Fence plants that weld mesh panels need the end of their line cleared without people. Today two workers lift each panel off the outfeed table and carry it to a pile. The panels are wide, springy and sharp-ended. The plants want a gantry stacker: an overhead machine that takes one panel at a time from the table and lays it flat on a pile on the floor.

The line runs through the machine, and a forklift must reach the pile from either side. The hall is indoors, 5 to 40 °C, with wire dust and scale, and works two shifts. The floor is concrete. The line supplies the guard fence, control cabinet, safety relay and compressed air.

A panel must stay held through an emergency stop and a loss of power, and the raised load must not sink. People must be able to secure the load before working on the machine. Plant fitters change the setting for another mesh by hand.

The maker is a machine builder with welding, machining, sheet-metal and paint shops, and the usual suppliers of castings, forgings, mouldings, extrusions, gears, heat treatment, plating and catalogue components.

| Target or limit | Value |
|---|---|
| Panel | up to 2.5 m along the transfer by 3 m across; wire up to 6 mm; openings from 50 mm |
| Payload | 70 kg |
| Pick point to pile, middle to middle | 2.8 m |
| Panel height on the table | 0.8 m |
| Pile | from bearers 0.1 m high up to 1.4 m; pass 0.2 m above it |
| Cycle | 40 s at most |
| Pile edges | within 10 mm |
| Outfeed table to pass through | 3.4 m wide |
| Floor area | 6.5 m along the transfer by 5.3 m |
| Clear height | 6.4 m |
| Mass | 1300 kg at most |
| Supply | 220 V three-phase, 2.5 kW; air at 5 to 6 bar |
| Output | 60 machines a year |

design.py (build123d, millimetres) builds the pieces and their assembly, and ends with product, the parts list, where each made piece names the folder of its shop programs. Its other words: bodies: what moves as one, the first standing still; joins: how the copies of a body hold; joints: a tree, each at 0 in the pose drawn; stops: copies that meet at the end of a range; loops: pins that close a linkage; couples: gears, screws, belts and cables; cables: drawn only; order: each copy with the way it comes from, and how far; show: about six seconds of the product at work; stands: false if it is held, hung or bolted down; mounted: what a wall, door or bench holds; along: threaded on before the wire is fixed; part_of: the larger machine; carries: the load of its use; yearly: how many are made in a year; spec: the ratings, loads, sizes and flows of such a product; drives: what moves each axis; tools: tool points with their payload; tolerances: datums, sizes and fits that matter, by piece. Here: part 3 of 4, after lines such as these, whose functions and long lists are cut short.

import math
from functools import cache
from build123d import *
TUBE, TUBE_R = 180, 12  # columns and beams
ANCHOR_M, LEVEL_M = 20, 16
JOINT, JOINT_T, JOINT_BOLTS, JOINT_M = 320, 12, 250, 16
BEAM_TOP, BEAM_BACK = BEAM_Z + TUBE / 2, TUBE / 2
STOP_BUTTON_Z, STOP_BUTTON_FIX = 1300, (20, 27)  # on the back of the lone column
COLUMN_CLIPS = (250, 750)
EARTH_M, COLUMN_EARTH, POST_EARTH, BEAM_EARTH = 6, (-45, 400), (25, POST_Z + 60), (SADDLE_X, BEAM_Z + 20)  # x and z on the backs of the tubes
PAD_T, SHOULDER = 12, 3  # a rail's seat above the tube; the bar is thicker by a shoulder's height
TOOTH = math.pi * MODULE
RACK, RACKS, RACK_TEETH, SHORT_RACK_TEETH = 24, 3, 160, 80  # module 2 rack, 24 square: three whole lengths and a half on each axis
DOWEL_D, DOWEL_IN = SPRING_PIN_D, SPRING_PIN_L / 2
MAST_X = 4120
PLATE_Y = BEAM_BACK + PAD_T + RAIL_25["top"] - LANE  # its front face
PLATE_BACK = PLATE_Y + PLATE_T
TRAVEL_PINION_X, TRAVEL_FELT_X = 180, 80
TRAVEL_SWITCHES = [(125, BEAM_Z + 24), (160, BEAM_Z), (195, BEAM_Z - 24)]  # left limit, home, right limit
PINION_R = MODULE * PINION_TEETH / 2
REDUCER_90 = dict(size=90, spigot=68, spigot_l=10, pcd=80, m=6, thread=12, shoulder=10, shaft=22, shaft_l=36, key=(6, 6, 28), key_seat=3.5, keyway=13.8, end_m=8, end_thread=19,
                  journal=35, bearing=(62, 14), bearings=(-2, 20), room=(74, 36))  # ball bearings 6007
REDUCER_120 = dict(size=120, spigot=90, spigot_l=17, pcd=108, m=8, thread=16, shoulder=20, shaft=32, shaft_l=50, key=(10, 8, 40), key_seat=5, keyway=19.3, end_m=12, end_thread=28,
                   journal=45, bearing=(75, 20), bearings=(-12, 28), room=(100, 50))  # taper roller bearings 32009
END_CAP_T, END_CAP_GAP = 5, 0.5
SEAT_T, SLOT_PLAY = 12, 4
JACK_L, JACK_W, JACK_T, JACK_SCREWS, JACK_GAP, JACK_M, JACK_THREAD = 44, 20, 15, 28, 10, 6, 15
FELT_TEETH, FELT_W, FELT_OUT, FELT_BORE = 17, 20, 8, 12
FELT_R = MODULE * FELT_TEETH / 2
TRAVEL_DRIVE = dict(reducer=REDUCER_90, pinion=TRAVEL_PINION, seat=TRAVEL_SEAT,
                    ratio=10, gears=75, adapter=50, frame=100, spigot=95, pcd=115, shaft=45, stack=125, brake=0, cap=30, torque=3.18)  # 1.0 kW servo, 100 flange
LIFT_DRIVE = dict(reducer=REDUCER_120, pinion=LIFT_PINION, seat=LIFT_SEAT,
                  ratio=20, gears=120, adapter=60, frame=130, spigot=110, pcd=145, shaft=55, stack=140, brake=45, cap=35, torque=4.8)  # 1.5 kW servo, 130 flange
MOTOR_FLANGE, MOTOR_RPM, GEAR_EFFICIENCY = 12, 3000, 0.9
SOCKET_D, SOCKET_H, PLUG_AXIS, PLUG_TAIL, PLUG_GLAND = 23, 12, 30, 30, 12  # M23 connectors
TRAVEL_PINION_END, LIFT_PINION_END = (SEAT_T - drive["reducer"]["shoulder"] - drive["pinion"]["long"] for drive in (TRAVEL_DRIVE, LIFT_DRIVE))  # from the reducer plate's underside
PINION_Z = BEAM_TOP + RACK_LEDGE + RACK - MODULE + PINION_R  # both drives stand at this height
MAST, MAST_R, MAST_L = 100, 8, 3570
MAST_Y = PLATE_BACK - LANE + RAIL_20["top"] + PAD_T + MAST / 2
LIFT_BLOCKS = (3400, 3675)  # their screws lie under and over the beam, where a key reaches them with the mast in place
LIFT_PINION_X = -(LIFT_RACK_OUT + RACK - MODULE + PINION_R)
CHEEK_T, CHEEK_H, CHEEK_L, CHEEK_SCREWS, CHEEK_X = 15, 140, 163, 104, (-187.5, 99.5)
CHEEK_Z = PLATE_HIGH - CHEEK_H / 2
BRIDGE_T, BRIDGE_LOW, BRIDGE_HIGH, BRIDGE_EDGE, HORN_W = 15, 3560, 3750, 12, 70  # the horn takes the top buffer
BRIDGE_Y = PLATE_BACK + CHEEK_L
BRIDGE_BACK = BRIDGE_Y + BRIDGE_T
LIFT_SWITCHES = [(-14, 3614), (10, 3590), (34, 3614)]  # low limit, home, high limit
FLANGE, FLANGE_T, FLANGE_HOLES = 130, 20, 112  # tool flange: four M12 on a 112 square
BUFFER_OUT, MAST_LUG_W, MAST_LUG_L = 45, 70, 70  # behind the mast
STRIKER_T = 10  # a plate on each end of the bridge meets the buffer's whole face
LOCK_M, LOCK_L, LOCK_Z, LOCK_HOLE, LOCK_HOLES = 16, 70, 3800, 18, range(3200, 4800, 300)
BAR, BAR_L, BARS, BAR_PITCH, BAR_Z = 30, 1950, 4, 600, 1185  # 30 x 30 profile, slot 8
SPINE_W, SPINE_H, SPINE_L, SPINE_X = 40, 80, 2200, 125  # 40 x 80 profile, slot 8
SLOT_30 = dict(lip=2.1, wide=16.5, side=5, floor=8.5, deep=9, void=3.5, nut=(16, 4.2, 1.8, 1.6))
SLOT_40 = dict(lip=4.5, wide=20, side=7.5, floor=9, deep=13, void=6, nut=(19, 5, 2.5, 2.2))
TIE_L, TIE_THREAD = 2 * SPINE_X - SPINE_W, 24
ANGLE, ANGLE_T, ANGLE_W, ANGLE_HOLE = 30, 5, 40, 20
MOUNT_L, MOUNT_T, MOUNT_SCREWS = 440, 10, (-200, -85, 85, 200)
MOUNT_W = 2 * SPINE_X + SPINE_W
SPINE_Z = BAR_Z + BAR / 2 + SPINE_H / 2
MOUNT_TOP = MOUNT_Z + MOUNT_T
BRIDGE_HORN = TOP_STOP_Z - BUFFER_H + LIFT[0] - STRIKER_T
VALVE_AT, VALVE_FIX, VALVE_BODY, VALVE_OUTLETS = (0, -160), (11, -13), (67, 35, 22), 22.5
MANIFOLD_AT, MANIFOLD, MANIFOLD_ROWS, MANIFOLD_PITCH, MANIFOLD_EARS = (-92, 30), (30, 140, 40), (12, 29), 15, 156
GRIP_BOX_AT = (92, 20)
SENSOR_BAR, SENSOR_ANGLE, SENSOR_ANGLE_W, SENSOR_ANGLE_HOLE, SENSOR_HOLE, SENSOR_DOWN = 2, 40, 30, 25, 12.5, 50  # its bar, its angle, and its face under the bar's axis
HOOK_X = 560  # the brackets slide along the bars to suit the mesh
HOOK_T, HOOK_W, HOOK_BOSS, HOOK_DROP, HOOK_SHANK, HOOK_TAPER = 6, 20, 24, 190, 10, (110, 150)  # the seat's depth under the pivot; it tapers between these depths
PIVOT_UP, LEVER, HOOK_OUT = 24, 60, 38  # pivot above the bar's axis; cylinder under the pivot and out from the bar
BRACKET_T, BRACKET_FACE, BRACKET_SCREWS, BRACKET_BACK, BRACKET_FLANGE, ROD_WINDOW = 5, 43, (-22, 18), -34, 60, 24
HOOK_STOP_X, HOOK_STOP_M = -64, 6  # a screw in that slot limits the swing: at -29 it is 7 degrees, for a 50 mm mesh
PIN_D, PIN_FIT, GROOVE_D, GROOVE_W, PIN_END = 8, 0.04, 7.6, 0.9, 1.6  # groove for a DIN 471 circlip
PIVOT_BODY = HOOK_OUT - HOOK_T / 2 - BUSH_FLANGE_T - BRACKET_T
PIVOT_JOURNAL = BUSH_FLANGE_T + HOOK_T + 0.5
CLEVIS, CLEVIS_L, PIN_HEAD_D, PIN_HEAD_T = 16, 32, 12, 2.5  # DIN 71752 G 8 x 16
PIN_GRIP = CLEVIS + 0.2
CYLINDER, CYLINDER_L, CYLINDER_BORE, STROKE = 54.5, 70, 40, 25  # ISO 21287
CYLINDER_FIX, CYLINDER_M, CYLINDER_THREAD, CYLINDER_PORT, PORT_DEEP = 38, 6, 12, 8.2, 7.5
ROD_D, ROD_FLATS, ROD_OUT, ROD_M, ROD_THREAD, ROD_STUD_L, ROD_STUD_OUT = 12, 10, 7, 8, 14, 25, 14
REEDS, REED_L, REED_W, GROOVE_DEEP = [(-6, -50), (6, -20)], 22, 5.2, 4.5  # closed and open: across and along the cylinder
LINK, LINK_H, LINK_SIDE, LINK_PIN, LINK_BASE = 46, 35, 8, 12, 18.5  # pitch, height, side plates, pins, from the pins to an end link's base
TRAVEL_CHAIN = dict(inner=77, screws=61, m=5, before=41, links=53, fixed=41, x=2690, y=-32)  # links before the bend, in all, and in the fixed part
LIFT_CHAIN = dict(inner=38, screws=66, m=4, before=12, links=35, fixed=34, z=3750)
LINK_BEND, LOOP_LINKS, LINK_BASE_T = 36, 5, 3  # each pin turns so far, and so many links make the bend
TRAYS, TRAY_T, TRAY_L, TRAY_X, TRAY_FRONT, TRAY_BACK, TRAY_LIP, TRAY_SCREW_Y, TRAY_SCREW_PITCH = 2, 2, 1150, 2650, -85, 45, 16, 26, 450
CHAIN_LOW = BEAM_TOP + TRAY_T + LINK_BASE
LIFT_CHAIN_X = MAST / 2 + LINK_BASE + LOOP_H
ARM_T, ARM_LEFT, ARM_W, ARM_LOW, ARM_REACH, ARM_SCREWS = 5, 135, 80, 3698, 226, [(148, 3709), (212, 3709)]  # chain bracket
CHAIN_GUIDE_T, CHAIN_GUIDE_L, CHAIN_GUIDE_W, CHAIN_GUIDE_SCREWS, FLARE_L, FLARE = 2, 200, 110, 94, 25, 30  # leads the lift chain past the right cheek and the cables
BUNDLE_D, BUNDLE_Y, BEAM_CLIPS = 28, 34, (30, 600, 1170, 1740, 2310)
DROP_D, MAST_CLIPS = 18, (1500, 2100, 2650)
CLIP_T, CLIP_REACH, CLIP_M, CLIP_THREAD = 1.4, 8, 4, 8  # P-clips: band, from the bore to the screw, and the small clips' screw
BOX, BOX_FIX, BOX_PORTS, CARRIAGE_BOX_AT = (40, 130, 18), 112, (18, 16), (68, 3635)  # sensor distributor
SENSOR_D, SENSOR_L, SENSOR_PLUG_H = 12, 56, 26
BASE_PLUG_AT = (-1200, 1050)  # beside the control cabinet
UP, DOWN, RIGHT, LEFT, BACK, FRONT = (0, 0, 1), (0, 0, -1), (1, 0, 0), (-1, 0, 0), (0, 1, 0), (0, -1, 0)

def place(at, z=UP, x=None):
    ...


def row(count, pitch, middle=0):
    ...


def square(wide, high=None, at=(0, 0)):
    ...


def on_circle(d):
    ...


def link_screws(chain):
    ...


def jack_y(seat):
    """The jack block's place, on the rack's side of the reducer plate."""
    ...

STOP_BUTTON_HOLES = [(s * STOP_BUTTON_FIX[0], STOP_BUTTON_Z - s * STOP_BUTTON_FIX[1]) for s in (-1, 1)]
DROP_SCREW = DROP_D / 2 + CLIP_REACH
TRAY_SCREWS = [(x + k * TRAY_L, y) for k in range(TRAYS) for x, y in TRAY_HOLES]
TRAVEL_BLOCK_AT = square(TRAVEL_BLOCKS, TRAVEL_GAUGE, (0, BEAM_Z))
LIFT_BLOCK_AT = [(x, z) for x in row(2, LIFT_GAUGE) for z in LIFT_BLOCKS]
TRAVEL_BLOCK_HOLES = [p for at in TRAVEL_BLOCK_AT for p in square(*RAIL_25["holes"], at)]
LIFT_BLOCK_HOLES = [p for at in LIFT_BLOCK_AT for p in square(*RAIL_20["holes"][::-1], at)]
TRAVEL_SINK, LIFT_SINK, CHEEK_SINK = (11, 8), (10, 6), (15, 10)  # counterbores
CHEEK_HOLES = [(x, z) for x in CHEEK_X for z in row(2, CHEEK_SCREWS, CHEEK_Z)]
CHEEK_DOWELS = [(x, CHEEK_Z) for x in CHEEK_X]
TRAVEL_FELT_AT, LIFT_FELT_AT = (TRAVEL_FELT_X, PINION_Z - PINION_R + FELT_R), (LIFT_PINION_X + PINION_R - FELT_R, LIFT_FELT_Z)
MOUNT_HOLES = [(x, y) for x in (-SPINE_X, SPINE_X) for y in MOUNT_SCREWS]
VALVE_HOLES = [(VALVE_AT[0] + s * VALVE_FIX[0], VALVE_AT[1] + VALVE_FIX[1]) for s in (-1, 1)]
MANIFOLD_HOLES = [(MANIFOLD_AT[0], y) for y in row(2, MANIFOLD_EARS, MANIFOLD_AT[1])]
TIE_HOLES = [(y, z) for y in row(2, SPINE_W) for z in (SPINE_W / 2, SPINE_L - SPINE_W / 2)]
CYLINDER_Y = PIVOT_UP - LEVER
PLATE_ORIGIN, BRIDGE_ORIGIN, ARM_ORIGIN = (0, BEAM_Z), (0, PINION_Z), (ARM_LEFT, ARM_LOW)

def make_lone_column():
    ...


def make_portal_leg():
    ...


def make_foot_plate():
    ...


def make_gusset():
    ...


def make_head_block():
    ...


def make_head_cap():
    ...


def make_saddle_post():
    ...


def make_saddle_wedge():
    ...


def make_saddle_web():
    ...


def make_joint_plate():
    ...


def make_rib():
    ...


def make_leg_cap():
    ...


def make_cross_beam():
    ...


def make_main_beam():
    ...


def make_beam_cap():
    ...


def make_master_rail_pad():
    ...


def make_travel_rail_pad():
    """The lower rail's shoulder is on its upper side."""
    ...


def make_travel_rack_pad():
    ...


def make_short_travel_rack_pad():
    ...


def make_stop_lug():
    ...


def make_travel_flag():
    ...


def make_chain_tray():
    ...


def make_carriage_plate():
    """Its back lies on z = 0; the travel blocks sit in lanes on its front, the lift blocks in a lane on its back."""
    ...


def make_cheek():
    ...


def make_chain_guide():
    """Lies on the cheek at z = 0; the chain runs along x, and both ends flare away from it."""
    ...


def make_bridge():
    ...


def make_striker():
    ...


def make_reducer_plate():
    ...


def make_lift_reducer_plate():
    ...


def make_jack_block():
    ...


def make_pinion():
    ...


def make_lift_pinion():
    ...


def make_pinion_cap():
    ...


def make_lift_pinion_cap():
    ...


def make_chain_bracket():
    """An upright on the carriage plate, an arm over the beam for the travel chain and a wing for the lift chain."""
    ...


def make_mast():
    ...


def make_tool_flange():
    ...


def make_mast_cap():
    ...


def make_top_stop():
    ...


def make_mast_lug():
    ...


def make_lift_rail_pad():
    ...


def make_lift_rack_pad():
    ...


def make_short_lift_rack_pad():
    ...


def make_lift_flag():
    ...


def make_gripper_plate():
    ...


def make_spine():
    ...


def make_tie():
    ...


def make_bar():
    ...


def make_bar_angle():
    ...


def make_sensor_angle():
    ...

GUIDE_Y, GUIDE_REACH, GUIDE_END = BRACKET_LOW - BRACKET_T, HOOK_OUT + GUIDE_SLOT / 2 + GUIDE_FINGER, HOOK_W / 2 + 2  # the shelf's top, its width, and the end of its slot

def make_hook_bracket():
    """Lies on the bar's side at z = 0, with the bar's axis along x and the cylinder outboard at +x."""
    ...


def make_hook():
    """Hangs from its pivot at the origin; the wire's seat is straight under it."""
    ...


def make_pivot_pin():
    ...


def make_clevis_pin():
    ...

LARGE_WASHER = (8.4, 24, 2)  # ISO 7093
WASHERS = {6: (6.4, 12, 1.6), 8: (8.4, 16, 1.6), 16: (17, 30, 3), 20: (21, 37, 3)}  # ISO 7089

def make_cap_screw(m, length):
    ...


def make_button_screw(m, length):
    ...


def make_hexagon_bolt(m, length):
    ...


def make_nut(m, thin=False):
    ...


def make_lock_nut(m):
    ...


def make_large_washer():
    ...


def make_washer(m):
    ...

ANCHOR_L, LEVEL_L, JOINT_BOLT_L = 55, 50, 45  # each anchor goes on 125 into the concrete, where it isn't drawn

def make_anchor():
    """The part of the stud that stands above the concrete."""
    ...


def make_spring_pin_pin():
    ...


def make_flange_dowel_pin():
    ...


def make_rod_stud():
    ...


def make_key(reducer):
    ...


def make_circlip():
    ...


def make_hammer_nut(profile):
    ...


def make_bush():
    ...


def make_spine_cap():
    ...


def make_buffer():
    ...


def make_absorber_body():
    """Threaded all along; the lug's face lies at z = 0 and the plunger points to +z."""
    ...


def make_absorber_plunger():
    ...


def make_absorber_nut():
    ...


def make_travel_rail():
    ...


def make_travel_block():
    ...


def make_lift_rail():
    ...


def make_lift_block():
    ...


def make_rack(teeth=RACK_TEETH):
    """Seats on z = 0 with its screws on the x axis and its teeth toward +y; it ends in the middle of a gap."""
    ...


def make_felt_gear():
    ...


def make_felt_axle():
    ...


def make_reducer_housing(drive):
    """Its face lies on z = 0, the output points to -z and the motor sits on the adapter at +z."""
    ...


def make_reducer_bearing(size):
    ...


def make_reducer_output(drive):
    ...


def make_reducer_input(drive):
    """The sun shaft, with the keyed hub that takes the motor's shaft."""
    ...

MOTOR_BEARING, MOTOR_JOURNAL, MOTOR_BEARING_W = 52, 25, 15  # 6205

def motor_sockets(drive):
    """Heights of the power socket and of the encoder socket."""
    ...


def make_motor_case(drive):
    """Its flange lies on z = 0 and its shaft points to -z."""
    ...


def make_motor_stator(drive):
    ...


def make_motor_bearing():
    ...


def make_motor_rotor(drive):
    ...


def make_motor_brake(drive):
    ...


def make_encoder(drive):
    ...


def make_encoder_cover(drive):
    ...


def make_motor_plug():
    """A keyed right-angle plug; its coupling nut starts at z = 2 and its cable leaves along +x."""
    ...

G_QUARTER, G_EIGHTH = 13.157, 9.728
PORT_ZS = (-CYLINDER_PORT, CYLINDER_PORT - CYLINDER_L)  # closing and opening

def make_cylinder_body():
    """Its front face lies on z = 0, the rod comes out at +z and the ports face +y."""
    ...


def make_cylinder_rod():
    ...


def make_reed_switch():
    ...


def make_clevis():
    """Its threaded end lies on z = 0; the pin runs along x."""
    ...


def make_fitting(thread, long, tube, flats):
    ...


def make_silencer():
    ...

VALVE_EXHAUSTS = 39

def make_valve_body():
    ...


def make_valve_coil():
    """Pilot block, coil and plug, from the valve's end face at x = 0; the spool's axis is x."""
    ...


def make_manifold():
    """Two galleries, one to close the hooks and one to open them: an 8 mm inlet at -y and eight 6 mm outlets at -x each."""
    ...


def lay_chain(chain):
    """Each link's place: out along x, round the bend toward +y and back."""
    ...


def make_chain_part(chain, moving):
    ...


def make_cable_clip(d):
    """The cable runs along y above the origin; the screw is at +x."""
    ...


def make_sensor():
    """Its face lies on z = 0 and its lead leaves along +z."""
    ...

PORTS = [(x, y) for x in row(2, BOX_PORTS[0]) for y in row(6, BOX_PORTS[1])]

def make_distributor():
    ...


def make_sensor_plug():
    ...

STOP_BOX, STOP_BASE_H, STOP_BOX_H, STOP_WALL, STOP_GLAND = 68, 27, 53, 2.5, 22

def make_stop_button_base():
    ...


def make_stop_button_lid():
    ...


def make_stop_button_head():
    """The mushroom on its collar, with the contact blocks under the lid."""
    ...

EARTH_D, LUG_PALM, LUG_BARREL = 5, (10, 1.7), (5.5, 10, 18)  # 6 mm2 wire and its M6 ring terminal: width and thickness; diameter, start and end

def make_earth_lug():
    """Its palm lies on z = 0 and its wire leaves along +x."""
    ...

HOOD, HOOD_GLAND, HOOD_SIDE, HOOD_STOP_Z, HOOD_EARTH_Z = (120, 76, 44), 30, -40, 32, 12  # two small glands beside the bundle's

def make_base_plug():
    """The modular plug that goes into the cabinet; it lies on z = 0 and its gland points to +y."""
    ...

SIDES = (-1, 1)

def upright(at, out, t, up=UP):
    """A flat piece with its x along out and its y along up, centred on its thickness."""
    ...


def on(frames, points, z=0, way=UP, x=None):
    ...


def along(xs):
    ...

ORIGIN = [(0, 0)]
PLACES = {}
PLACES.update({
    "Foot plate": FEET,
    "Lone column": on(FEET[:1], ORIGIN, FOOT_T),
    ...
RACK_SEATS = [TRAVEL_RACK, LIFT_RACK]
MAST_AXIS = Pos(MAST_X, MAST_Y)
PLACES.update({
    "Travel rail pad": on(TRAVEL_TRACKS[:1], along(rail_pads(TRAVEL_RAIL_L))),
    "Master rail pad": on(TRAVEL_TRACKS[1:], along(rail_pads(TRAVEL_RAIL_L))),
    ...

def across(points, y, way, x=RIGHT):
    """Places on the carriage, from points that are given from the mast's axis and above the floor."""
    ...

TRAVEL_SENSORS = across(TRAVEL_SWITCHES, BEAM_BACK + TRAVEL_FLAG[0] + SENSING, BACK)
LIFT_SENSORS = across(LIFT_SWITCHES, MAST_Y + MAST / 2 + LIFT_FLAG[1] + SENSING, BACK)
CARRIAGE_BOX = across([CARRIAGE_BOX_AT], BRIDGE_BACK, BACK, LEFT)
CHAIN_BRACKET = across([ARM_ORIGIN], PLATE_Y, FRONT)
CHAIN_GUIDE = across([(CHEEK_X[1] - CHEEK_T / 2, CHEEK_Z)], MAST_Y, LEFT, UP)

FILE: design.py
PLACES.update({
    "Carriage plate": across([PLATE_ORIGIN], PLATE_BACK, FRONT),
    "Travel block": [place((MAST_X + x, BEAM_BACK + PAD_T, z), BACK, (x, 0, 0)) for x, z in TRAVEL_BLOCK_AT],
    "Travel block screw": across(TRAVEL_BLOCK_HOLES, PLATE_BACK - TRAVEL_SINK[1], BACK),
    "Lift block": [place((MAST_X + x, MAST_Y - MAST / 2 - PAD_T, z), FRONT, DOWN if z == LIFT_BLOCKS[0] else UP) for x, z in LIFT_BLOCK_AT],
    "Lift block screw": across(LIFT_BLOCK_HOLES, PLATE_Y + LIFT_SINK[1], FRONT),
    "Cheek": [place((MAST_X + x, PLATE_BACK + CHEEK_L / 2, CHEEK_Z), RIGHT, BACK) for x in CHEEK_X],
    "Cheek screw": across(CHEEK_HOLES, PLATE_Y + CHEEK_SINK[1], FRONT),
    "Cheek dowel": across(CHEEK_DOWELS, PLATE_BACK + DOWEL_IN, BACK) + across(CHEEK_DOWELS, BRIDGE_Y + DOWEL_IN, BACK),
    "Bridge": across([BRIDGE_ORIGIN], BRIDGE_BACK, FRONT),
    "Bridge screw": across(CHEEK_HOLES, BRIDGE_BACK, BACK),
    "Striker": across([(0, BRIDGE_LOW - STRIKER_T), (0, BRIDGE_HORN)], MAST_Y + MAST / 2 + BUFFER_OUT, UP),
    "Lock bolt": across([(0, LOCK_Z)], BRIDGE_Y + LOCK_L, BACK),  # backed out and held by its nut
    "Lock nut": across([(0, LOCK_Z)], BRIDGE_BACK, BACK),
    "Chain guide": CHAIN_GUIDE,
    "Chain guide screw": on(CHAIN_GUIDE, [(0, y) for y in row(2, CHAIN_GUIDE_SCREWS)], CHAIN_GUIDE_T),
    "Chain bracket": CHAIN_BRACKET,
    "Chain bracket screw": across(ARM_SCREWS, PLATE_Y - ARM_T, FRONT),
    "Axis switch": TRAVEL_SENSORS + LIFT_SENSORS,
})

# ---------------------------------------------------------------- drives: z points away from the rack's carrier, -y toward the rack
DRIVES = across([(TRAVEL_PINION_X, PINION_Z)], PLATE_BACK, BACK, LEFT) + across([(LIFT_PINION_X, PINION_Z)], BRIDGE_BACK, BACK, DOWN)
FELT_AXLES = across([TRAVEL_FELT_AT], PLATE_Y, FRONT, LEFT) + across([LIFT_FELT_AT], BRIDGE_Y, FRONT, DOWN)
AXES = {"Travel": TRAVEL_DRIVE, "Lift": LIFT_DRIVE}


def in_mesh(gear, rack, radius):
    """The gear, turned so that a tooth stands in a gap of the rack."""
    offset = (rack.inverse() * gear).position.X % TOOTH
    return gear * Rot(0, 0, -90 - math.degrees(offset / radius))


def own(axis, name):
    """The lift drive's larger pieces bear its name."""
    return name if axis == "Travel" else f"{axis} {name.lower()}"


SHAFTS = [in_mesh(drive, rack, PINION_R) for drive, rack in zip(DRIVES, RACK_SEATS)]
MOTORS = [frame * Pos(0, 0, SEAT_T + drive["gears"] + drive["adapter"]) for frame, drive in zip(DRIVES, AXES.values())]
SLOTS = [slot for frame, drive in zip(DRIVES, AXES.values()) for slot in on([frame], square(*drive["seat"]["slots"]), SEAT_T)]
JACKS = [frame * Pos(0, jack_y(drive["seat"])) for frame, drive in zip(DRIVES, AXES.values())]
PLACES.update({
    "Slot washer": SLOTS,
    "Slot screw": on(SLOTS, ORIGIN, WASHERS[8][2]),
    "Jack block": JACKS,
    "Jack block screw": on(JACKS, along(row(2, JACK_SCREWS)), JACK_T),
    "Jack screw": on(JACKS, [(0, -JACK_W / 2)], SEAT_T / 2, FRONT),
    "Jack nut": on(JACKS, [(0, JACK_W / 2)], SEAT_T / 2, BACK, RIGHT),
    "Felt axle": FELT_AXLES,
    "Felt gear": [in_mesh(axle * place((0, 0, FELT_OUT + FELT_W), DOWN, RIGHT), rack, FELT_R) for axle, rack in zip(FELT_AXLES, RACK_SEATS)],
    "Motor screw": [at for motor, drive in zip(MOTORS, AXES.values()) for at in on([motor], on_circle(drive["pcd"]), MOTOR_FLANGE)],
    "Motor plug": [motor * place((0, drive["frame"] / 2, z), BACK, RIGHT) for motor, drive in zip(MOTORS, AXES.values()) for z in motor_sockets(drive)],
})
for (axis, drive), frame, shaft, motor, end in zip(AXES.items(), DRIVES, SHAFTS, MOTORS, (TRAVEL_PINION_END, LIFT_PINION_END)):
    reducer = drive["reducer"]
    PLACES.update({
        own(axis, "Reducer plate"): [frame],
        own(axis, "Reducer screw"): on([frame], on_circle(reducer["pcd"]), 0, DOWN),
        own(axis, "Key"): on([shaft], [(reducer["shaft"] / 2 - reducer["key_seat"], 0)], SEAT_T - reducer["shoulder"] - reducer["shaft_l"] / 2, RIGHT, UP),
        own(axis, "Pinion"): on([shaft], ORIGIN, end),
        own(axis, "Pinion cap"): on([shaft], ORIGIN, end),
        own(axis, "Pinion screw"): on([shaft], ORIGIN, end - END_CAP_T, DOWN),
        f"{axis} reducer housing": on([frame], ORIGIN, SEAT_T),
        f"{axis} reducer bearing": [frame * Pos(0, 0, SEAT_T + z) for z in reducer["bearings"]],
        f"{axis} reducer output": on([shaft], ORIGIN, SEAT_T),
        f"{axis} reducer input": on([frame], ORIGIN, SEAT_T),
        f"{axis} motor bearing": [motor * Pos(0, 0, z) for z in (0, drive["stack"] - 4 - MOTOR_BEARING_W)],
        **{f"{axis} motor {part}": [motor] for part in ("case", "stator", "rotor", "encoder", "cover")},
    })
PLACES["Lift motor brake"] = MOTORS[1:]

# ---------------------------------------------------------------- gripper
GRIPPER = [MAST_AXIS * Pos(0, 0, MOUNT_TOP)]  # the middle of the gripper plate's top
BAR_YS = row(BARS, BAR_PITCH)
ANGLES = [MAST_AXIS * upright((x, y + s * BAR / 2, BAR_Z + BAR / 2), (0, s, 0), 0, DOWN) for y in BAR_YS for s in SIDES for x in (-SPINE_X, SPINE_X)]  # a pair grips each bar under each spine
UNIT_AT = [(s, y) for s in SIDES for y in BAR_YS]  # the left hooks stand behind their bars, the right ones before them
UNITS = [MAST_AXIS * place((s * HOOK_X, y - s * BAR / 2, BAR_Z), (0, -s, 0), (s, 0, 0)) for s, y in UNIT_AT]
CYLINDERS = on(UNITS, [(BRACKET_FACE, CYLINDER_Y)], HOOK_OUT, LEFT, UP)
PIVOT = [(0, PIVOT_UP)]
HOOK_STOPS = on(UNITS, [(HOOK_STOP_X, GUIDE_Y)], HOOK_OUT, BACK, UP)  # on the shelves, z upward
STOP_WASHER_T = WASHERS[HOOK_STOP_M][2]
TIE_SEATS = [MAST_AXIS * place((s * MOUNT_W / 2, z - SPINE_L / 2, SPINE_Z + y), (s, 0, 0)) for s in SIDES for y, z in TIE_HOLES]
THIN_NUT, CLIP_PLAY = ROD_M / 2, 0.05
VALVE = on(GRIPPER, [VALVE_AT])
VALVE_MID = VALVE_BODY[2] / 2
GRIP_BOX = on(GRIPPER, [GRIP_BOX_AT])
SENSOR_SEAT = [MAST_AXIS * upright((HOOK_X, BAR_YS[SENSOR_BAR] + BAR / 2, BAR_Z - SENSOR_ANGLE_HOLE), BACK, 0)]
SENSOR_NUTS = [SENSOR_SEAT[0] * place((SENSOR_ANGLE_HOLE, y, 0), way, UP) for y, way in ((ANGLE_T, BACK), (0, FRONT))]
PANEL_SENSOR = on(SENSOR_SEAT, [(SENSOR_ANGLE_HOLE, SENSOR_ANGLE_HOLE - SENSOR_DOWN)], 0, BACK)
PLACES.update({
    "Gripper plate": on(GRIPPER, ORIGIN, -MOUNT_T),
    "Flange screw": on(GRIPPER, square(FLANGE_HOLES), -MOUNT_T, DOWN),
    "Spine": [MAST_AXIS * place((x, -SPINE_L / 2, SPINE_Z), BACK, LEFT) for x in (-SPINE_X, SPINE_X)],
    "Spine cap": [MAST_AXIS * place((x, s * SPINE_L / 2, SPINE_Z), (0, s, 0), LEFT) for s in SIDES for x in (-SPINE_X, SPINE_X)],
    "Spine screw": on(GRIPPER, MOUNT_HOLES),
    "Tie": [MAST_AXIS * place((-TIE_L / 2, y, SPINE_Z), RIGHT, BACK) for y in row(2, SPINE_L - SPINE_W)],
    "Tie washer": TIE_SEATS,
    "Tie screw": on(TIE_SEATS, ORIGIN, LARGE_WASHER[2]),
    "Bar": [MAST_AXIS * place((-BAR_L / 2, y, BAR_Z), RIGHT, BACK) for y in BAR_YS],
    "Bar angle": ANGLES,
    "Angle screw": on(ANGLES, [(ANGLE_HOLE, ANGLE_T)], 0, BACK),
    "Bar screw": on(ANGLES, [(ANGLE_T, BAR / 2)], 0, RIGHT) + on(UNITS, along(BRACKET_SCREWS), BRACKET_T) + on(SENSOR_SEAT, [(ANGLE_T, SENSOR_ANGLE_HOLE)], 0, RIGHT),
    "Spine nut": on(GRIPPER, MOUNT_HOLES, -MOUNT_T - SLOT_40["lip"], UP, BACK) + on(ANGLES, [(ANGLE_HOLE, -SLOT_40["lip"])], 0, BACK, RIGHT),
    "Bar nut": on(ANGLES, [(-SLOT_30["lip"], BAR / 2)], 0, RIGHT, UP) + on(UNITS, along(BRACKET_SCREWS), -SLOT_30["lip"], UP, RIGHT)
    + on(SENSOR_SEAT, [(-SLOT_30["lip"], SENSOR_ANGLE_HOLE)], 0, RIGHT, UP),
    "Hook bracket": UNITS,
    "Pivot pin": on(UNITS, PIVOT, BRACKET_T),
    "Pivot nut": on(UNITS, PIVOT, 0, DOWN, RIGHT),
    "Hook stop washer": on(HOOK_STOPS, ORIGIN) + on(HOOK_STOPS, ORIGIN, -BRACKET_T, DOWN),
    "Hook stop screw": on(HOOK_STOPS, ORIGIN, STOP_WASHER_T),
    "Hook stop nut": on(HOOK_STOPS, ORIGIN, -BRACKET_T - STOP_WASHER_T, DOWN, RIGHT),
    "Bush": on(UNITS, PIVOT, HOOK_OUT - HOOK_T / 2),
    "Hook": on(UNITS, PIVOT, HOOK_OUT - HOOK_T / 2),
    "Cylinder body": CYLINDERS,
    "Cylinder rod": CYLINDERS,
    "Rod stud": on(CYLINDERS, ORIGIN, ROD_OUT + ROD_STUD_OUT),
    "Reed switch": [cylinder * place((CYLINDER / 2 - GROOVE_DEEP, y, z), RIGHT, DOWN) for cylinder in CYLINDERS for y, z in REEDS],
    "Cylinder screw": on(CYLINDERS, square(CYLINDER_FIX), BRACKET_T),
    "Rod nut": on(CYLINDERS, ORIGIN, ROD_OUT),
    "Clevis": on(CYLINDERS, ORIGIN, ROD_OUT + THIN_NUT),
    "Clevis pin": on(CYLINDERS, [(CLEVIS / 2, 0)], BRACKET_FACE, LEFT),

    "Circlip": on(UNITS, PIVOT, BRACKET_T + PIVOT_BODY + PIVOT_JOURNAL + CLIP_PLAY) + on(CYLINDERS, [(CLEVIS / 2 - PIN_GRIP - CLIP_PLAY, 0)], BRACKET_FACE, LEFT, UP),
    "Cylinder fitting": [cylinder * place((0, CYLINDER / 2, z), BACK) for cylinder in CYLINDERS for z in PORT_ZS],
    "Valve body": VALVE,
    "Valve coil": [VALVE[0] * place((s * VALVE_BODY[0] / 2, 0, VALVE_MID), (0, 0, s), (s, 0, 0)) for s in SIDES],
    "Valve screw": on(GRIPPER, VALVE_HOLES, VALVE_BODY[2]),
    "Valve fitting": on(VALVE, [(0, -VALVE_BODY[1] / 2)], VALVE_MID, FRONT) + on(VALVE, [(x, VALVE_BODY[1] / 2) for x in row(2, VALVE_OUTLETS)], VALVE_MID, BACK),
    "Silencer": on(VALVE, [(x, -VALVE_BODY[1] / 2) for x in row(2, VALVE_EXHAUSTS)], VALVE_MID, FRONT),
    "Manifold": on(GRIPPER, [MANIFOLD_AT]),
    "Sensor angle": SENSOR_SEAT,
    "Panel sensor": PANEL_SENSOR,
})


# ---------------------------------------------------------------- cable chains and electrics
CHAINS = {"Travel": TRAVEL_CHAIN, "Lift": LIFT_CHAIN}
CHAIN_STARTS = {"Travel": place((TRAVEL_CHAIN["x"], TRAVEL_CHAIN["y"], CHAIN_LOW), FRONT, RIGHT), "Lift": place((MAST_X + LIFT_CHAIN_X, MAST_Y, LIFT_CHAIN["z"]), FRONT, UP)}
LINKS = {axis: [CHAIN_STARTS[axis] * link for link in lay_chain(chain)] for axis, chain in CHAINS.items()}
for axis, links in LINKS.items():
    PLACES[f"{axis} chain fixed part"] = PLACES[f"{axis} chain moving part"] = [CHAIN_STARTS[axis]]
    PLACES[f"{axis} chain screw"] = [end * place((LINK / 2, LINK_BASE_T - LINK_BASE, z), BACK) for end in (links[0], links[-1]) for z in link_screws(CHAINS[axis])]

BEAM_CLIP_AT = [place((x, BUNDLE_Y, BEAM_TOP), UP, BACK) for x in BEAM_CLIPS]
MAST_CLIP_AT = [MAST_AXIS * place((MAST / 2, 0, z), RIGHT, BACK) for z in MAST_CLIPS]
CARRIAGE_CLIP_AT = [place((MAST_X + x + s * DROP_SCREW, BRIDGE_Y + BRIDGE_T / 2, BRIDGE_HIGH), UP, (-s, 0, 0)) for s, x in zip(SIDES, CHEEK_X)]
COLUMN_CLIP_AT = [place((0, TUBE / 2, z), BACK, RIGHT) for z in COLUMN_CLIPS]
EARTHS = [place((x, TUBE / 2, z), BACK, way) for (x, z), way in ((COLUMN_EARTH, DOWN), (POST_EARTH, UP), (BEAM_EARTH, DOWN))]  # on bare spots, masked from the paint
STOP_BUTTON = [place((0, TUBE / 2, STOP_BUTTON_Z), BACK, LEFT)]
BASE_PLUG = Pos(*BASE_PLUG_AT) * Rot(0, 0, 180)
CARRIAGE_PLUGS = on(CARRIAGE_BOX, PORTS[:3] + PORTS[6:9], BOX[2])
GRIP_PLUGS = on(GRIP_BOX, PORTS[6:] + PORTS[4:6] + PORTS[:2] + PORTS[3:4], BOX[2])  # reed switches, valve coils, panel sensor
PLACES.update({
    "Tray screw": [Pos(x, y, BEAM_TOP + TRAY_T) for x, y in TRAY_SCREWS],
    "Beam clip": BEAM_CLIP_AT,
    "Mast clip": MAST_CLIP_AT,
    "Carriage clip": CARRIAGE_CLIP_AT,
    "Column clip": COLUMN_CLIP_AT,
    "Beam clip screw": on(BEAM_CLIP_AT, [(BUNDLE_D / 2 + CLIP_REACH, 0)], 2 * CLIP_T),
    **{f"{name} clip screw": on(clips, [(DROP_SCREW, 0)], 2 * CLIP_T) for name, clips in (("Mast", MAST_CLIP_AT), ("Carriage", CARRIAGE_CLIP_AT), ("Column", COLUMN_CLIP_AT))},
    "Earth lug": EARTHS,
    "Earth washer": on(EARTHS, ORIGIN, LUG_PALM[1]),
    "Earth screw": on(EARTHS, ORIGIN, LUG_PALM[1] + WASHERS[EARTH_M][2]),
    "Switch nut": across(TRAVEL_SWITCHES, PLATE_BACK, BACK) + across(LIFT_SWITCHES, BRIDGE_BACK, BACK) + SENSOR_NUTS,
    "Distributor": CARRIAGE_BOX + GRIP_BOX,
    "Distributor screw": on(CARRIAGE_BOX + GRIP_BOX, [(0, y) for y in row(2, BOX_FIX)], BOX[2]),
    "Sensor plug": CARRIAGE_PLUGS + GRIP_PLUGS,
    "Manifold screw": on(GRIPPER, MANIFOLD_HOLES, 3),
    **{f"Stop button {part}": STOP_BUTTON for part in ("base", "lid", "head")},
    "Stop button screw": [place((x, TUBE / 2 + STOP_WALL, z), BACK) for x, z in STOP_BUTTON_HOLES],
    "Base plug": [BASE_PLUG],
})

# Thread and length. Every screw and stud on the carriage, the mast, the gripper, the rails and the racks goes in with medium thread locker, but for the jack screws and the lock bolt.
SCREWS = {"Leg screw": (16, 25), "Travel rail screw": (6, 20), "Lift rail screw": (5, 16), "Travel rack screw": (6, 30), "Lift rack screw": (6, 30),
          "Top stop screw": (8, 30), "Travel block screw": (6, 16), "Lift block screw": (5, 16), "Cheek screw": (8, 25), "Bridge screw": (8, 30),
          "Slot screw": (8, 25), "Jack block screw": (6, 25), "Jack screw": (JACK_M, 40), "Reducer screw": (6, 20), "Pinion screw": (8, 35), "Lift reducer screw": (8, 25), "Lift pinion screw": (12, 35),
          "Motor screw": (8, 25), "Flange screw": (12, 30), "Spine screw": (6, 20), "Tie screw": (8, 60), "Angle screw": (6, 16), "Bar screw": (6, 12),
          "Cylinder screw": (CYLINDER_M, 16), "Valve screw": (4, 30), "Manifold screw": (4, 10), "Distributor screw": (4, 25), "Stop button screw": (4, 10),
          "Hook stop screw": (HOOK_STOP_M, 20), "Earth screw": (EARTH_M, 10)}
BUTTON_SCREWS = {"Tray screw": (5, 8), "Chain bracket screw": (5, 12), "Chain guide screw": (5, 10), "Travel chain screw": (TRAVEL_CHAIN["m"], 10), "Lift chain screw": (LIFT_CHAIN["m"], 8),
                 "Beam clip screw": (5, 8), "Mast clip screw": (CLIP_M, 8), "Carriage clip screw": (CLIP_M, 8), "Column clip screw": (CLIP_M, 8)}
CYLINDER_FITTING, VALVE_FITTING = (G_EIGHTH, 6, 6, 13), (G_QUARTER, 8, 8, 17)  # thread, its length, tube, spanner

if __name__ == "__main__":
    assembly = Compound(children=[
        *[at * make_foot_plate() for at in PLACES["Foot plate"]],  # Foot plate
        *[at * make_lone_column() for at in PLACES["Lone column"]],  # Lone column
        *[at * make_portal_leg() for at in PLACES["Portal leg"]],  # Portal leg
        *[at * make_gusset() for at in PLACES["Gusset"]],  # Gusset
        *[at * make_head_block() for at in PLACES["Head block"]],  # Head block
        *[at * make_head_cap() for at in PLACES["Head cap"]],  # Head cap
        *[at * make_saddle_post() for at in PLACES["Saddle post"]],  # Saddle post
        *[at * make_saddle_wedge() for at in PLACES["Saddle wedge"]],  # Saddle wedge
        *[at * make_saddle_web() for at in PLACES["Saddle web"]],  # Saddle web
        *[at * make_joint_plate() for at in PLACES["Joint plate"]],  # Joint plate
        *[at * make_rib() for at in PLACES["Rib"]],  # Rib
        *[at * make_leg_cap() for at in PLACES["Leg cap"]],  # Leg cap
        *[at * make_cross_beam() for at in PLACES["Cross beam"]],  # Cross beam
        *[at * make_main_beam() for at in PLACES["Main beam"]],  # Main beam
        *[at * make_beam_cap() for at in PLACES["Beam cap"]],  # Beam cap
        *[at * make_travel_rail_pad() for at in PLACES["Travel rail pad"]],  # Travel rail pad
        *[at * make_master_rail_pad() for at in PLACES["Master rail pad"]],  # Master rail pad
        *[at * make_travel_rack_pad() for at in PLACES["Travel rack pad"]],  # Travel rack pad
        *[at * make_short_travel_rack_pad() for at in PLACES["Short travel rack pad"]],  # Short travel rack pad
        *[at * make_stop_lug() for at in PLACES["Stop lug"]],  # Stop lug
        *[at * make_travel_flag() for at in PLACES["Travel flag"]],  # Travel flag
        *[at * make_chain_tray() for at in PLACES["Chain tray"]],  # Chain tray
        *[at * make_mast() for at in PLACES["Mast"]],  # Mast
        *[at * make_tool_flange() for at in PLACES["Tool flange"]],  # Tool flange
        *[at * make_mast_cap() for at in PLACES["Mast cap"]],  # Mast cap
        *[at * make_top_stop() for at in PLACES["Top stop"]],  # Top stop
        *[at * make_mast_lug() for at in PLACES["Mast lug"]],  # Mast lug
        *[at * make_lift_rail_pad() for at in PLACES["Lift rail pad"]],  # Lift rail pad
        *[at * make_lift_rack_pad() for at in PLACES["Lift rack pad"]],  # Lift rack pad
        *[at * make_short_lift_rack_pad() for at in PLACES["Short lift rack pad"]],  # Short lift rack pad
        *[at * make_lift_flag() for at in PLACES["Lift flag"]],  # Lift flag
        *[at * make_carriage_plate() for at in PLACES["Carriage plate"]],  # Carriage plate
        *[at * make_cheek() for at in PLACES["Cheek"]],  # Cheek
        *[at * make_bridge() for at in PLACES["Bridge"]],  # Bridge
        *[at * make_striker() for at in PLACES["Striker"]],  # Striker
        *[at * make_reducer_plate() for at in PLACES["Reducer plate"]],  # Reducer plate
        *[at * make_lift_reducer_plate() for at in PLACES["Lift reducer plate"]],  # Lift reducer plate
        *[at * make_jack_block() for at in PLACES["Jack block"]],  # Jack block
        *[at * make_pinion() for at in PLACES["Pinion"]],  # Pinion
        *[at * make_pinion_cap() for at in PLACES["Pinion cap"]],  # Pinion cap
        *[at * make_lift_pinion() for at in PLACES["Lift pinion"]],  # Lift pinion
        *[at * make_lift_pinion_cap() for at in PLACES["Lift pinion cap"]],  # Lift pinion cap
        *[at * make_chain_bracket() for at in PLACES["Chain bracket"]],  # Chain bracket
        *[at * make_chain_guide() for at in PLACES["Chain guide"]],  # Chain guide
        *[at * make_gripper_plate() for at in PLACES["Gripper plate"]],  # Gripper plate
        *[at * make_spine() for at in PLACES["Spine"]],  # Spine
        *[at * make_tie() for at in PLACES["Tie"]],  # Tie
        *[at * make_bar() for at in PLACES["Bar"]],  # Bar
        *[at * make_bar_angle() for at in PLACES["Bar angle"]],  # Bar angle
        *[at * make_sensor_angle() for at in PLACES["Sensor angle"]],  # Sensor angle
        *[at * make_hook_bracket() for at in PLACES["Hook bracket"]],  # Hook bracket
        *[at * make_hook() for at in PLACES["Hook"]],  # Hook
        *[at * make_pivot_pin() for at in PLACES["Pivot pin"]],  # Pivot pin
        *[at * make_clevis_pin() for at in PLACES["Clevis pin"]],  # Clevis pin
        *[at * make_travel_rail() for at in PLACES["Travel rail"]],  # Travel rail
        *[at * make_travel_block() for at in PLACES["Travel block"]],  # Travel block
        *[at * make_lift_rail() for at in PLACES["Lift rail"]],  # Lift rail
        *[at * make_lift_block() for at in PLACES["Lift block"]],  # Lift block
        *[at * make_rack() for at in PLACES["Rack"]],  # Rack
        *[at * make_rack(SHORT_RACK_TEETH) for at in PLACES["Short rack"]],  # Short rack
        *[at * make_buffer() for at in PLACES["Buffer"]],  # Buffer
        *[at * make_absorber_body() for at in PLACES["Absorber body"]],  # Absorber body
        *[at * make_absorber_plunger() for at in PLACES["Absorber plunger"]],  # Absorber plunger
        *[at * make_absorber_nut() for at in PLACES["Absorber nut"]],  # Absorber nut
        *[at * make_spine_cap() for at in PLACES["Spine cap"]],  # Spine cap
        *[at * make_felt_gear() for at in PLACES["Felt gear"]],  # Felt gear
        *[at * make_felt_axle() for at in PLACES["Felt axle"]],  # Felt axle
        *[at * make_reducer_housing(TRAVEL_DRIVE) for at in PLACES["Travel reducer housing"]],  # Travel reducer housing
        *[at * make_reducer_bearing(REDUCER_90) for at in PLACES["Travel reducer bearing"]],  # Travel reducer bearing
        *[at * make_reducer_output(TRAVEL_DRIVE) for at in PLACES["Travel reducer output"]],  # Travel reducer output
        *[at * make_reducer_input(TRAVEL_DRIVE) for at in PLACES["Travel reducer input"]],  # Travel reducer input
        *[at * make_motor_case(TRAVEL_DRIVE) for at in PLACES["Travel motor case"]],  # Travel motor case
        *[at * make_motor_stator(TRAVEL_DRIVE) for at in PLACES["Travel motor stator"]],  # Travel motor stator
        *[at * make_motor_rotor(TRAVEL_DRIVE) for at in PLACES["Travel motor rotor"]],  # Travel motor rotor
        *[at * make_motor_bearing() for at in PLACES["Travel motor bearing"]],  # Travel motor bearing
        *[at * make_encoder(TRAVEL_DRIVE) for at in PLACES["Travel motor encoder"]],  # Travel motor encoder
        *[at * make_encoder_cover(TRAVEL_DRIVE) for at in PLACES["Travel motor cover"]],  # Travel motor cover
        *[at * make_reducer_housing(LIFT_DRIVE) for at in PLACES["Lift reducer housing"]],  # Lift reducer housing
        *[at * make_reducer_bearing(REDUCER_120) for at in PLACES["Lift reducer bearing"]],  # Lift reducer bearing
        *[at * make_reducer_output(LIFT_DRIVE) for at in PLACES["Lift reducer output"]],  # Lift reducer output
        *[at * make_reducer_input(LIFT_DRIVE) for at in PLACES["Lift reducer input"]],  # Lift reducer input
        *[at * make_motor_case(LIFT_DRIVE) for at in PLACES["Lift motor case"]],  # Lift motor case
        *[at * make_motor_stator(LIFT_DRIVE) for at in PLACES["Lift motor stator"]],  # Lift motor stator
        *[at * make_motor_rotor(LIFT_DRIVE) for at in PLACES["Lift motor rotor"]],  # Lift motor rotor
        *[at * make_motor_bearing() for at in PLACES["Lift motor bearing"]],  # Lift motor bearing
        *[at * make_encoder(LIFT_DRIVE) for at in PLACES["Lift motor encoder"]],  # Lift motor encoder
        *[at * make_encoder_cover(LIFT_DRIVE) for at in PLACES["Lift motor cover"]],  # Lift motor cover
        *[at * make_motor_brake(LIFT_DRIVE) for at in PLACES["Lift motor brake"]],  # Lift motor brake
        *[at * make_motor_plug() for at in PLACES["Motor plug"]],  # Motor plug
        *[at * make_cylinder_body() for at in PLACES["Cylinder body"]],  # Cylinder body
        *[at * make_cylinder_rod() for at in PLACES["Cylinder rod"]],  # Cylinder rod
        *[at * make_rod_stud() for at in PLACES["Rod stud"]],  # Rod stud
        *[at * make_reed_switch() for at in PLACES["Reed switch"]],  # Reed switch
        *[at * make_clevis() for at in PLACES["Clevis"]],  # Clevis
        *[at * make_valve_body() for at in PLACES["Valve body"]],  # Valve body
        *[at * make_valve_coil() for at in PLACES["Valve coil"]],  # Valve coil
        *[at * make_silencer() for at in PLACES["Silencer"]],  # Silencer
        *[at * make_manifold() for at in PLACES["Manifold"]],  # Manifold
        *[at * make_distributor() for at in PLACES["Distributor"]],  # Distributor
        *[at * make_sensor_plug() for at in PLACES["Sensor plug"]],  # Sensor plug
        *[at * make_stop_button_base() for at in PLACES["Stop button base"]],  # Stop button base
        *[at * make_stop_button_lid() for at in PLACES["Stop button lid"]],  # Stop button lid
        *[at * make_stop_button_head() for at in PLACES["Stop button head"]],  # Stop button head
        *[at * make_base_plug() for at in PLACES["Base plug"]],  # Base plug
        *[at * make_fitting(*CYLINDER_FITTING) for at in PLACES["Cylinder fitting"]],  # Cylinder fitting
        *[at * make_fitting(*VALVE_FITTING) for at in PLACES["Valve fitting"]],  # Valve fitting
        *[at * make_sensor() for at in PLACES["Axis switch"]],  # Axis switch
        *[at * make_sensor() for at in PLACES["Panel sensor"]],  # Panel sensor
        *[at * make_chain_part(TRAVEL_CHAIN, False) for at in PLACES["Travel chain fixed part"]],  # Travel chain fixed part
        *[at * make_chain_part(TRAVEL_CHAIN, True) for at in PLACES["Travel chain moving part"]],  # Travel chain moving part
        *[at * make_chain_part(LIFT_CHAIN, False) for at in PLACES["Lift chain fixed part"]],  # Lift chain fixed part
        *[at * make_chain_part(LIFT_CHAIN, True) for at in PLACES["Lift chain moving part"]],  # Lift chain moving part
        *[at * make_cable_clip(BUNDLE_D) for at in PLACES["Beam clip"]],  # Beam clip
        *[at * make_cable_clip(DROP_D) for at in PLACES["Mast clip"]],  # Mast clip
        *[at * make_cable_clip(DROP_D) for at in PLACES["Carriage clip"]],  # Carriage clip
        *[at * make_cable_clip(DROP_D) for at in PLACES["Column clip"]],  # Column clip
        *[at * make_anchor() for at in PLACES["Anchor"]],  # Anchor
        *[at * make_washer(ANCHOR_M) for at in PLACES["Anchor washer"]],  # Anchor washer
        *[at * make_nut(ANCHOR_M) for at in PLACES["Anchor nut"]],  # Anchor nut
        *[at * make_hexagon_bolt(LEVEL_M, LEVEL_L) for at in PLACES["Levelling screw"]],  # Levelling screw
        *[at * make_nut(LEVEL_M) for at in PLACES["Levelling nut"]],  # Levelling nut
        *[at * make_hexagon_bolt(JOINT_M, JOINT_BOLT_L) for at in PLACES["Joint bolt"]],  # Joint bolt
        *[at * make_washer(JOINT_M) for at in PLACES["Joint washer"]],  # Joint washer
        *[at * make_nut(JOINT_M) for at in PLACES["Joint nut"]],  # Joint nut
        *[at * make_hexagon_bolt(LOCK_M, LOCK_L) for at in PLACES["Lock bolt"]],  # Lock bolt
        *[at * make_nut(LOCK_M) for at in PLACES["Lock nut"]],  # Lock nut
        *[at * make_nut(JACK_M) for at in PLACES["Jack nut"]],  # Jack nut
        *[at * make_washer(8) for at in PLACES["Slot washer"]],  # Slot washer
        *[at * make_lock_nut(PIN_D) for at in PLACES["Pivot nut"]],  # Pivot nut
        *[at * make_lock_nut(HOOK_STOP_M) for at in PLACES["Hook stop nut"]],  # Hook stop nut
        *[at * make_washer(HOOK_STOP_M) for at in PLACES["Hook stop washer"]],  # Hook stop washer
        *[at * make_large_washer() for at in PLACES["Tie washer"]],  # Tie washer
        *[at * make_earth_lug() for at in PLACES["Earth lug"]],  # Earth lug
        *[at * make_washer(EARTH_M) for at in PLACES["Earth washer"]],  # Earth washer
        *[at * make_nut(ROD_M, thin=True) for at in PLACES["Rod nut"]],  # Rod nut
        *[at * make_nut(SENSOR_D, thin=True) for at in PLACES["Switch nut"]],  # Switch nut
        *[at * make_hammer_nut(BAR) for at in PLACES["Bar nut"]],  # Bar nut
        *[at * make_hammer_nut(SPINE_W) for at in PLACES["Spine nut"]],  # Spine nut
        *[at * make_spring_pin_pin() for at in PLACES["Travel rack dowel"]],  # Travel rack dowel
        *[at * make_spring_pin_pin() for at in PLACES["Lift rack dowel"]],  # Lift rack dowel
        *[at * make_spring_pin_pin() for at in PLACES["Cheek dowel"]],  # Cheek dowel
        *[at * make_flange_dowel_pin() for at in PLACES["Flange dowel"]],  # Flange dowel
        *[at * make_key(REDUCER_90) for at in PLACES["Key"]],  # Key
        *[at * make_key(REDUCER_120) for at in PLACES["Lift key"]],  # Lift key
        *[at * make_circlip() for at in PLACES["Circlip"]],  # Circlip
        *[at * make_bush() for at in PLACES["Bush"]],  # Bush
        *[at * make_cap_screw(*SCREWS["Leg screw"]) for at in PLACES["Leg screw"]],  # Leg screw
        *[at * make_cap_screw(*SCREWS["Travel rail screw"]) for at in PLACES["Travel rail screw"]],  # Travel rail screw
        *[at * make_cap_screw(*SCREWS["Lift rail screw"]) for at in PLACES["Lift rail screw"]],  # Lift rail screw
        *[at * make_cap_screw(*SCREWS["Travel rack screw"]) for at in PLACES["Travel rack screw"]],  # Travel rack screw
        *[at * make_cap_screw(*SCREWS["Lift rack screw"]) for at in PLACES["Lift rack screw"]],  # Lift rack screw
        *[at * make_cap_screw(*SCREWS["Top stop screw"]) for at in PLACES["Top stop screw"]],  # Top stop screw
        *[at * make_cap_screw(*SCREWS["Travel block screw"]) for at in PLACES["Travel block screw"]],  # Travel block screw
        *[at * make_cap_screw(*SCREWS["Lift block screw"]) for at in PLACES["Lift block screw"]],  # Lift block screw
        *[at * make_cap_screw(*SCREWS["Cheek screw"]) for at in PLACES["Cheek screw"]],  # Cheek screw
        *[at * make_cap_screw(*SCREWS["Bridge screw"]) for at in PLACES["Bridge screw"]],  # Bridge screw
        *[at * make_cap_screw(*SCREWS["Slot screw"]) for at in PLACES["Slot screw"]],  # Slot screw
        *[at * make_cap_screw(*SCREWS["Jack block screw"]) for at in PLACES["Jack block screw"]],  # Jack block screw
        *[at * make_cap_screw(*SCREWS["Jack screw"]) for at in PLACES["Jack screw"]],  # Jack screw
        *[at * make_cap_screw(*SCREWS["Reducer screw"]) for at in PLACES["Reducer screw"]],  # Reducer screw
        *[at * make_cap_screw(*SCREWS["Pinion screw"]) for at in PLACES["Pinion screw"]],  # Pinion screw
        *[at * make_cap_screw(*SCREWS["Lift reducer screw"]) for at in PLACES["Lift reducer screw"]],  # Lift reducer screw
        *[at * make_cap_screw(*SCREWS["Lift pinion screw"]) for at in PLACES["Lift pinion screw"]],  # Lift pinion screw
        *[at * make_cap_screw(*SCREWS["Motor screw"]) for at in PLACES["Motor screw"]],  # Motor screw
        *[at * make_cap_screw(*SCREWS["Flange screw"]) for at in PLACES["Flange screw"]],  # Flange screw
        *[at * make_cap_screw(*SCREWS["Spine screw"]) for at in PLACES["Spine screw"]],  # Spine screw
        *[at * make_cap_screw(*SCREWS["Tie screw"]) for at in PLACES["Tie screw"]],  # Tie screw
        *[at * make_cap_screw(*SCREWS["Angle screw"]) for at in PLACES["Angle screw"]],  # Angle screw
        *[at * make_cap_screw(*SCREWS["Bar screw"]) for at in PLACES["Bar screw"]],  # Bar screw
        *[at * make_cap_screw(*SCREWS["Cylinder screw"]) for at in PLACES["Cylinder screw"]],  # Cylinder screw
        *[at * make_cap_screw(*SCREWS["Valve screw"]) for at in PLACES["Valve screw"]],  # Valve screw
        *[at * make_cap_screw(*SCREWS["Manifold screw"]) for at in PLACES["Manifold screw"]],  # Manifold screw
        *[at * make_cap_screw(*SCREWS["Distributor screw"]) for at in PLACES["Distributor screw"]],  # Distributor screw
        *[at * make_cap_screw(*SCREWS["Stop button screw"]) for at in PLACES["Stop button screw"]],  # Stop button screw
        *[at * make_cap_screw(*SCREWS["Hook stop screw"]) for at in PLACES["Hook stop screw"]],  # Hook stop screw
        *[at * make_cap_screw(*SCREWS["Earth screw"]) for at in PLACES["Earth screw"]],  # Earth screw
        *[at * make_button_screw(*BUTTON_SCREWS["Tray screw"]) for at in PLACES["Tray screw"]],  # Tray screw
        *[at * make_button_screw(*BUTTON_SCREWS["Chain bracket screw"]) for at in PLACES["Chain bracket screw"]],  # Chain bracket screw
        *[at * make_button_screw(*BUTTON_SCREWS["Chain guide screw"]) for at in PLACES["Chain guide screw"]],  # Chain guide screw
        *[at * make_button_screw(*BUTTON_SCREWS["Travel chain screw"]) for at in PLACES["Travel chain screw"]],  # Travel chain screw
        *[at * make_button_screw(*BUTTON_SCREWS["Lift chain screw"]) for at in PLACES["Lift chain screw"]],  # Lift chain screw
        *[at * make_button_screw(*BUTTON_SCREWS["Beam clip screw"]) for at in PLACES["Beam clip screw"]],  # Beam clip screw
        *[at * make_button_screw(*BUTTON_SCREWS["Mast clip screw"]) for at in PLACES["Mast clip screw"]],  # Mast clip screw
        *[at * make_button_screw(*BUTTON_SCREWS["Carriage clip screw"]) for at in PLACES["Carriage clip screw"]],  # Carriage clip screw
        *[at * make_button_screw(*BUTTON_SCREWS["Column clip screw"]) for at in PLACES["Column clip screw"]],  # Column clip screw
    ])


# ================================================================ cables and tubes
def point(frame, *at):
    return (frame * Pos(*at)).position


def rounded(corners, radius):
    """Points and headings along straight runs, with bends of this radius or as wide as the runs allow."""
    points = [Vector(corner) for corner in corners]
    runs = [b - a for a, b in zip(points, points[1:])]
    room = [run.length / (1 if k in (0, len(runs) - 1) else 2) for k, run in enumerate(runs)]
    ways = [run.normalized() for run in runs]
    path = [(points[0], ways[0])]
    for k, corner in enumerate(points[1:-1]):
        back = min(radius * math.tan(math.radians(ways[k].get_angle(ways[k + 1])) / 2), room[k], room[k + 1])
        path += [(corner - ways[k] * back, ways[k]), (corner + ways[k + 1] * back, ways[k + 1])]
    path.append((points[-1], ways[-1]))
    return [step for step, last in zip(path, [None] + path) if last is None or (step[0] - last[0]).length > 1]


def strand(path, offset):
    """The path of one cable of a bundle; its offset holds at the bundle's end."""
    steps, last = [], path[-1][1]
    for at, way in path[::-1]:
        if last.cross(way).length > 1e-6:
            offset = offset.rotate(Axis((0, 0, 0), last.cross(way)), last.get_angle(way))
        steps.append((at + offset, way))
        last = way
    return steps[::-1]


def numbers(vector):
    return [round(n, 3) for n in vector]


def fixed(body, path):
    return [[body, numbers(at), numbers(way)] for at, way in path]


def run(body, corners, radius):
    return fixed(body, rounded(corners, radius))


def through_chain(axis, slot):
    """The points of a cable round a chain's bend, which goes with the carriage on both axes."""
    before = CHAINS[axis]["before"]
    links = LINKS[axis][before - 1:before + LOOP_LINKS + 1]
    return fixed("carriage", [(point(link, LINK / 2, 0, slot), point(link, 1, 0, 0) - link.position) for link in links])


def cable(d, finish, *stretches):
    return {"d": d, "finish": finish, "through": [step for stretch in stretches for step in stretch]}


def car(x, y, z):
    return Vector(MAST_X + x, y, z)


def grip(x, y, z):
    return Vector(MAST_X + x, MAST_Y + y, z)


def on_line(frame, *reaches):
    """Points on a frame's z axis."""
    return [point(frame, 0, 0, reach) for reach in reaches]


BLACK, ORANGE, GREEN = "black rubber", "#f04a1e plastic", "#8fb02a plastic"
HOOD_Y, HOOD_Z = HOOD[1] / 2 + HOOD_GLAND, HOOD[2] / 2
BUNDLE_Z, DROP_UP = BEAM_TOP + BUNDLE_D / 2 + CLIP_T, DROP_D / 2 + CLIP_T
BUNDLE = rounded([point(BASE_PLUG, 0, HOOD_Y - HOOD_GLAND, HOOD_Z), point(BASE_PLUG, 0, HOOD_Y + 120, HOOD_Z), (-1400, 560, 15), (-950, 170, 15), (-450, 100, 15), (-330, 100, 700),
                  (-250, 100, 1450), (-190, 90, 2400), (-150, BUNDLE_Y, 3300), (-150, BUNDLE_Y, BUNDLE_Z - 140), (-150, BUNDLE_Y, BUNDLE_Z), (-10, BUNDLE_Y, BUNDLE_Z)], 600)
BUNDLE += [(Vector(x, BUNDLE_Y, BUNDLE_Z), Vector(RIGHT)) for x in BEAM_CLIPS]
STRAND_R, LANE_Z, LANE_SHIFT = 9.2, 3760, 24


def to_carriage(turn, slot, lane):
    """From the base plug along the bundle and through the travel chain, with the corners at which the cable leaves it.
    turn is its place in the bundle (None: the middle), slot its place in the chain and lane its way over the carriage plate."""
    offset = Vector(0, 0, 0) if turn is None else Vector(0, STRAND_R, 0).rotate(Axis.X, turn)
    first, last = LINKS["Travel"][0], LINKS["Travel"][-1]
    steps = fixed("frame", strand(BUNDLE, offset) + [(point(first, -LINK, 0, slot), Vector(RIGHT)), (point(first, LINK / 2, 0, slot), Vector(RIGHT))])
    leave = point(last, LINK / 2, 0, slot)
    return steps + through_chain("Travel", slot), [leave, car(lane, leave.Y, leave.Z), car(lane, 60, leave.Z)]


def into_plug(plug, reach):
    return [point(plug, PLUG_TAIL + reach, 0, PLUG_AXIS), point(plug, PLUG_TAIL - PLUG_GLAND, 0, PLUG_AXIS)]


def in_clip(k, d, turn):
    """Where a cable lies in a clip on the bridge, at so many degrees round it: x from the mast's axis, and z."""
    off = Vector(DROP_D / 2 - d / 2 - 0.7, 0).rotate(Axis.Z, turn)
    return CARRIAGE_CLIP_AT[k].position.X - MAST_X + off.X, BRIDGE_HIGH + DROP_UP + off.Y


def past_guide(d, lane, turn):
    """Over the carriage plate, behind the lift chain's guide and through the bridge's right clip."""
    x, z = in_clip(1, d, turn)
    return [car(lane + LANE_SHIFT, PLATE_Y, LANE_Z), car(x, MAST_Y - CHAIN_GUIDE_W / 2, z), car(x, BRIDGE_BACK + 5, z)]


def travel_motor_cable(d, turn, slot, lane, clip_turn, plug):
    steps, corners = to_carriage(turn, slot, lane)
    over = past_guide(d, lane, clip_turn)
    return cable(d, BLACK, steps, run("carriage", corners + over + into_plug(plug, MAST_X + TRAVEL_PINION_X - PLUG_TAIL - over[-1].X), 3.4 * d))


def lift_motor_cable(d, turn, slot, lane, y, clip_turn, swing, plug):
    steps, corners = to_carriage(turn, slot, lane)
    (x, z), hang = in_clip(0, d, clip_turn), into_plug(plug, 140)
    return cable(d, BLACK, steps, run("carriage", corners[:2] + [car(lane, y, LANE_Z), car(x, y, z), car(x, BRIDGE_BACK + 45, z), car(swing, hang[0].Y - 150, hang[0].Z)] + hang, 40))


def carriage_signal_cable(d, lane):
    steps, corners = to_carriage(120, 10, lane)
    (*over, clip), gland = past_guide(d, lane, 135), point(CARRIAGE_BOX[0], 0, BOX[1] / 2 + 2, BOX[2] / 2)
    loop = [(clip.X, gland.Y + 50, clip.Z), (gland.X, gland.Y + 50, clip.Z), (gland.X, gland.Y, clip.Z)]
    return cable(d, BLACK, steps, run("carriage", corners + over + loop + [gland], 30))


def gripper_line(d, turn, slot, lane, lift_slot, lowest_clip, corners_below):
    """Through both chains and down the mast."""
    steps, corners = to_carriage(turn, slot, lane)
    first, last = LINKS["Lift"][0], LINKS["Lift"][-1]
    enter, x = point(first, LINK / 2 + 6, 0, lift_slot), lane + LANE_SHIFT
    low = LIFT_CHAIN["z"] - 5
    clip = lambda z: grip(MAST / 2 + DROP_UP, -math.copysign(DROP_D / 2 - d / 2 - 0.7, lift_slot), z)
    down = [(point(last, LINK / 2, 0, lift_slot), Vector(DOWN)), (point(last, 2 * LINK, 0, lift_slot), Vector(DOWN))] + [(clip(z), Vector(DOWN)) for z in MAST_CLIPS[::-1] if z > lowest_clip]
    return cable(d, BLACK, steps, run("carriage", corners + [car(x, PLATE_Y - 15, LANE_Z), car(x, PLATE_BACK - 10, LANE_Z), car(x + LANE_SHIFT, enter.Y, low), (enter.X, enter.Y, low), enter], 3.4 * d), through_chain("Lift", lift_slot),
                 fixed("mast", down), run("mast", [clip(lowest_clip), clip(lowest_clip - 60)] + corners_below, 8 * d))


LEAD_D, LEAD_R, TUBE_D, HOSE_D = 3, 12, 6, 8

def lead(body, corners, plug, reach, beside=0):
    return cable(LEAD_D, BLACK, run(body, corners + [at + Vector(0, beside, 0) for at in on_line(plug, SENSOR_PLUG_H + reach, SENSOR_PLUG_H)], LEAD_R))
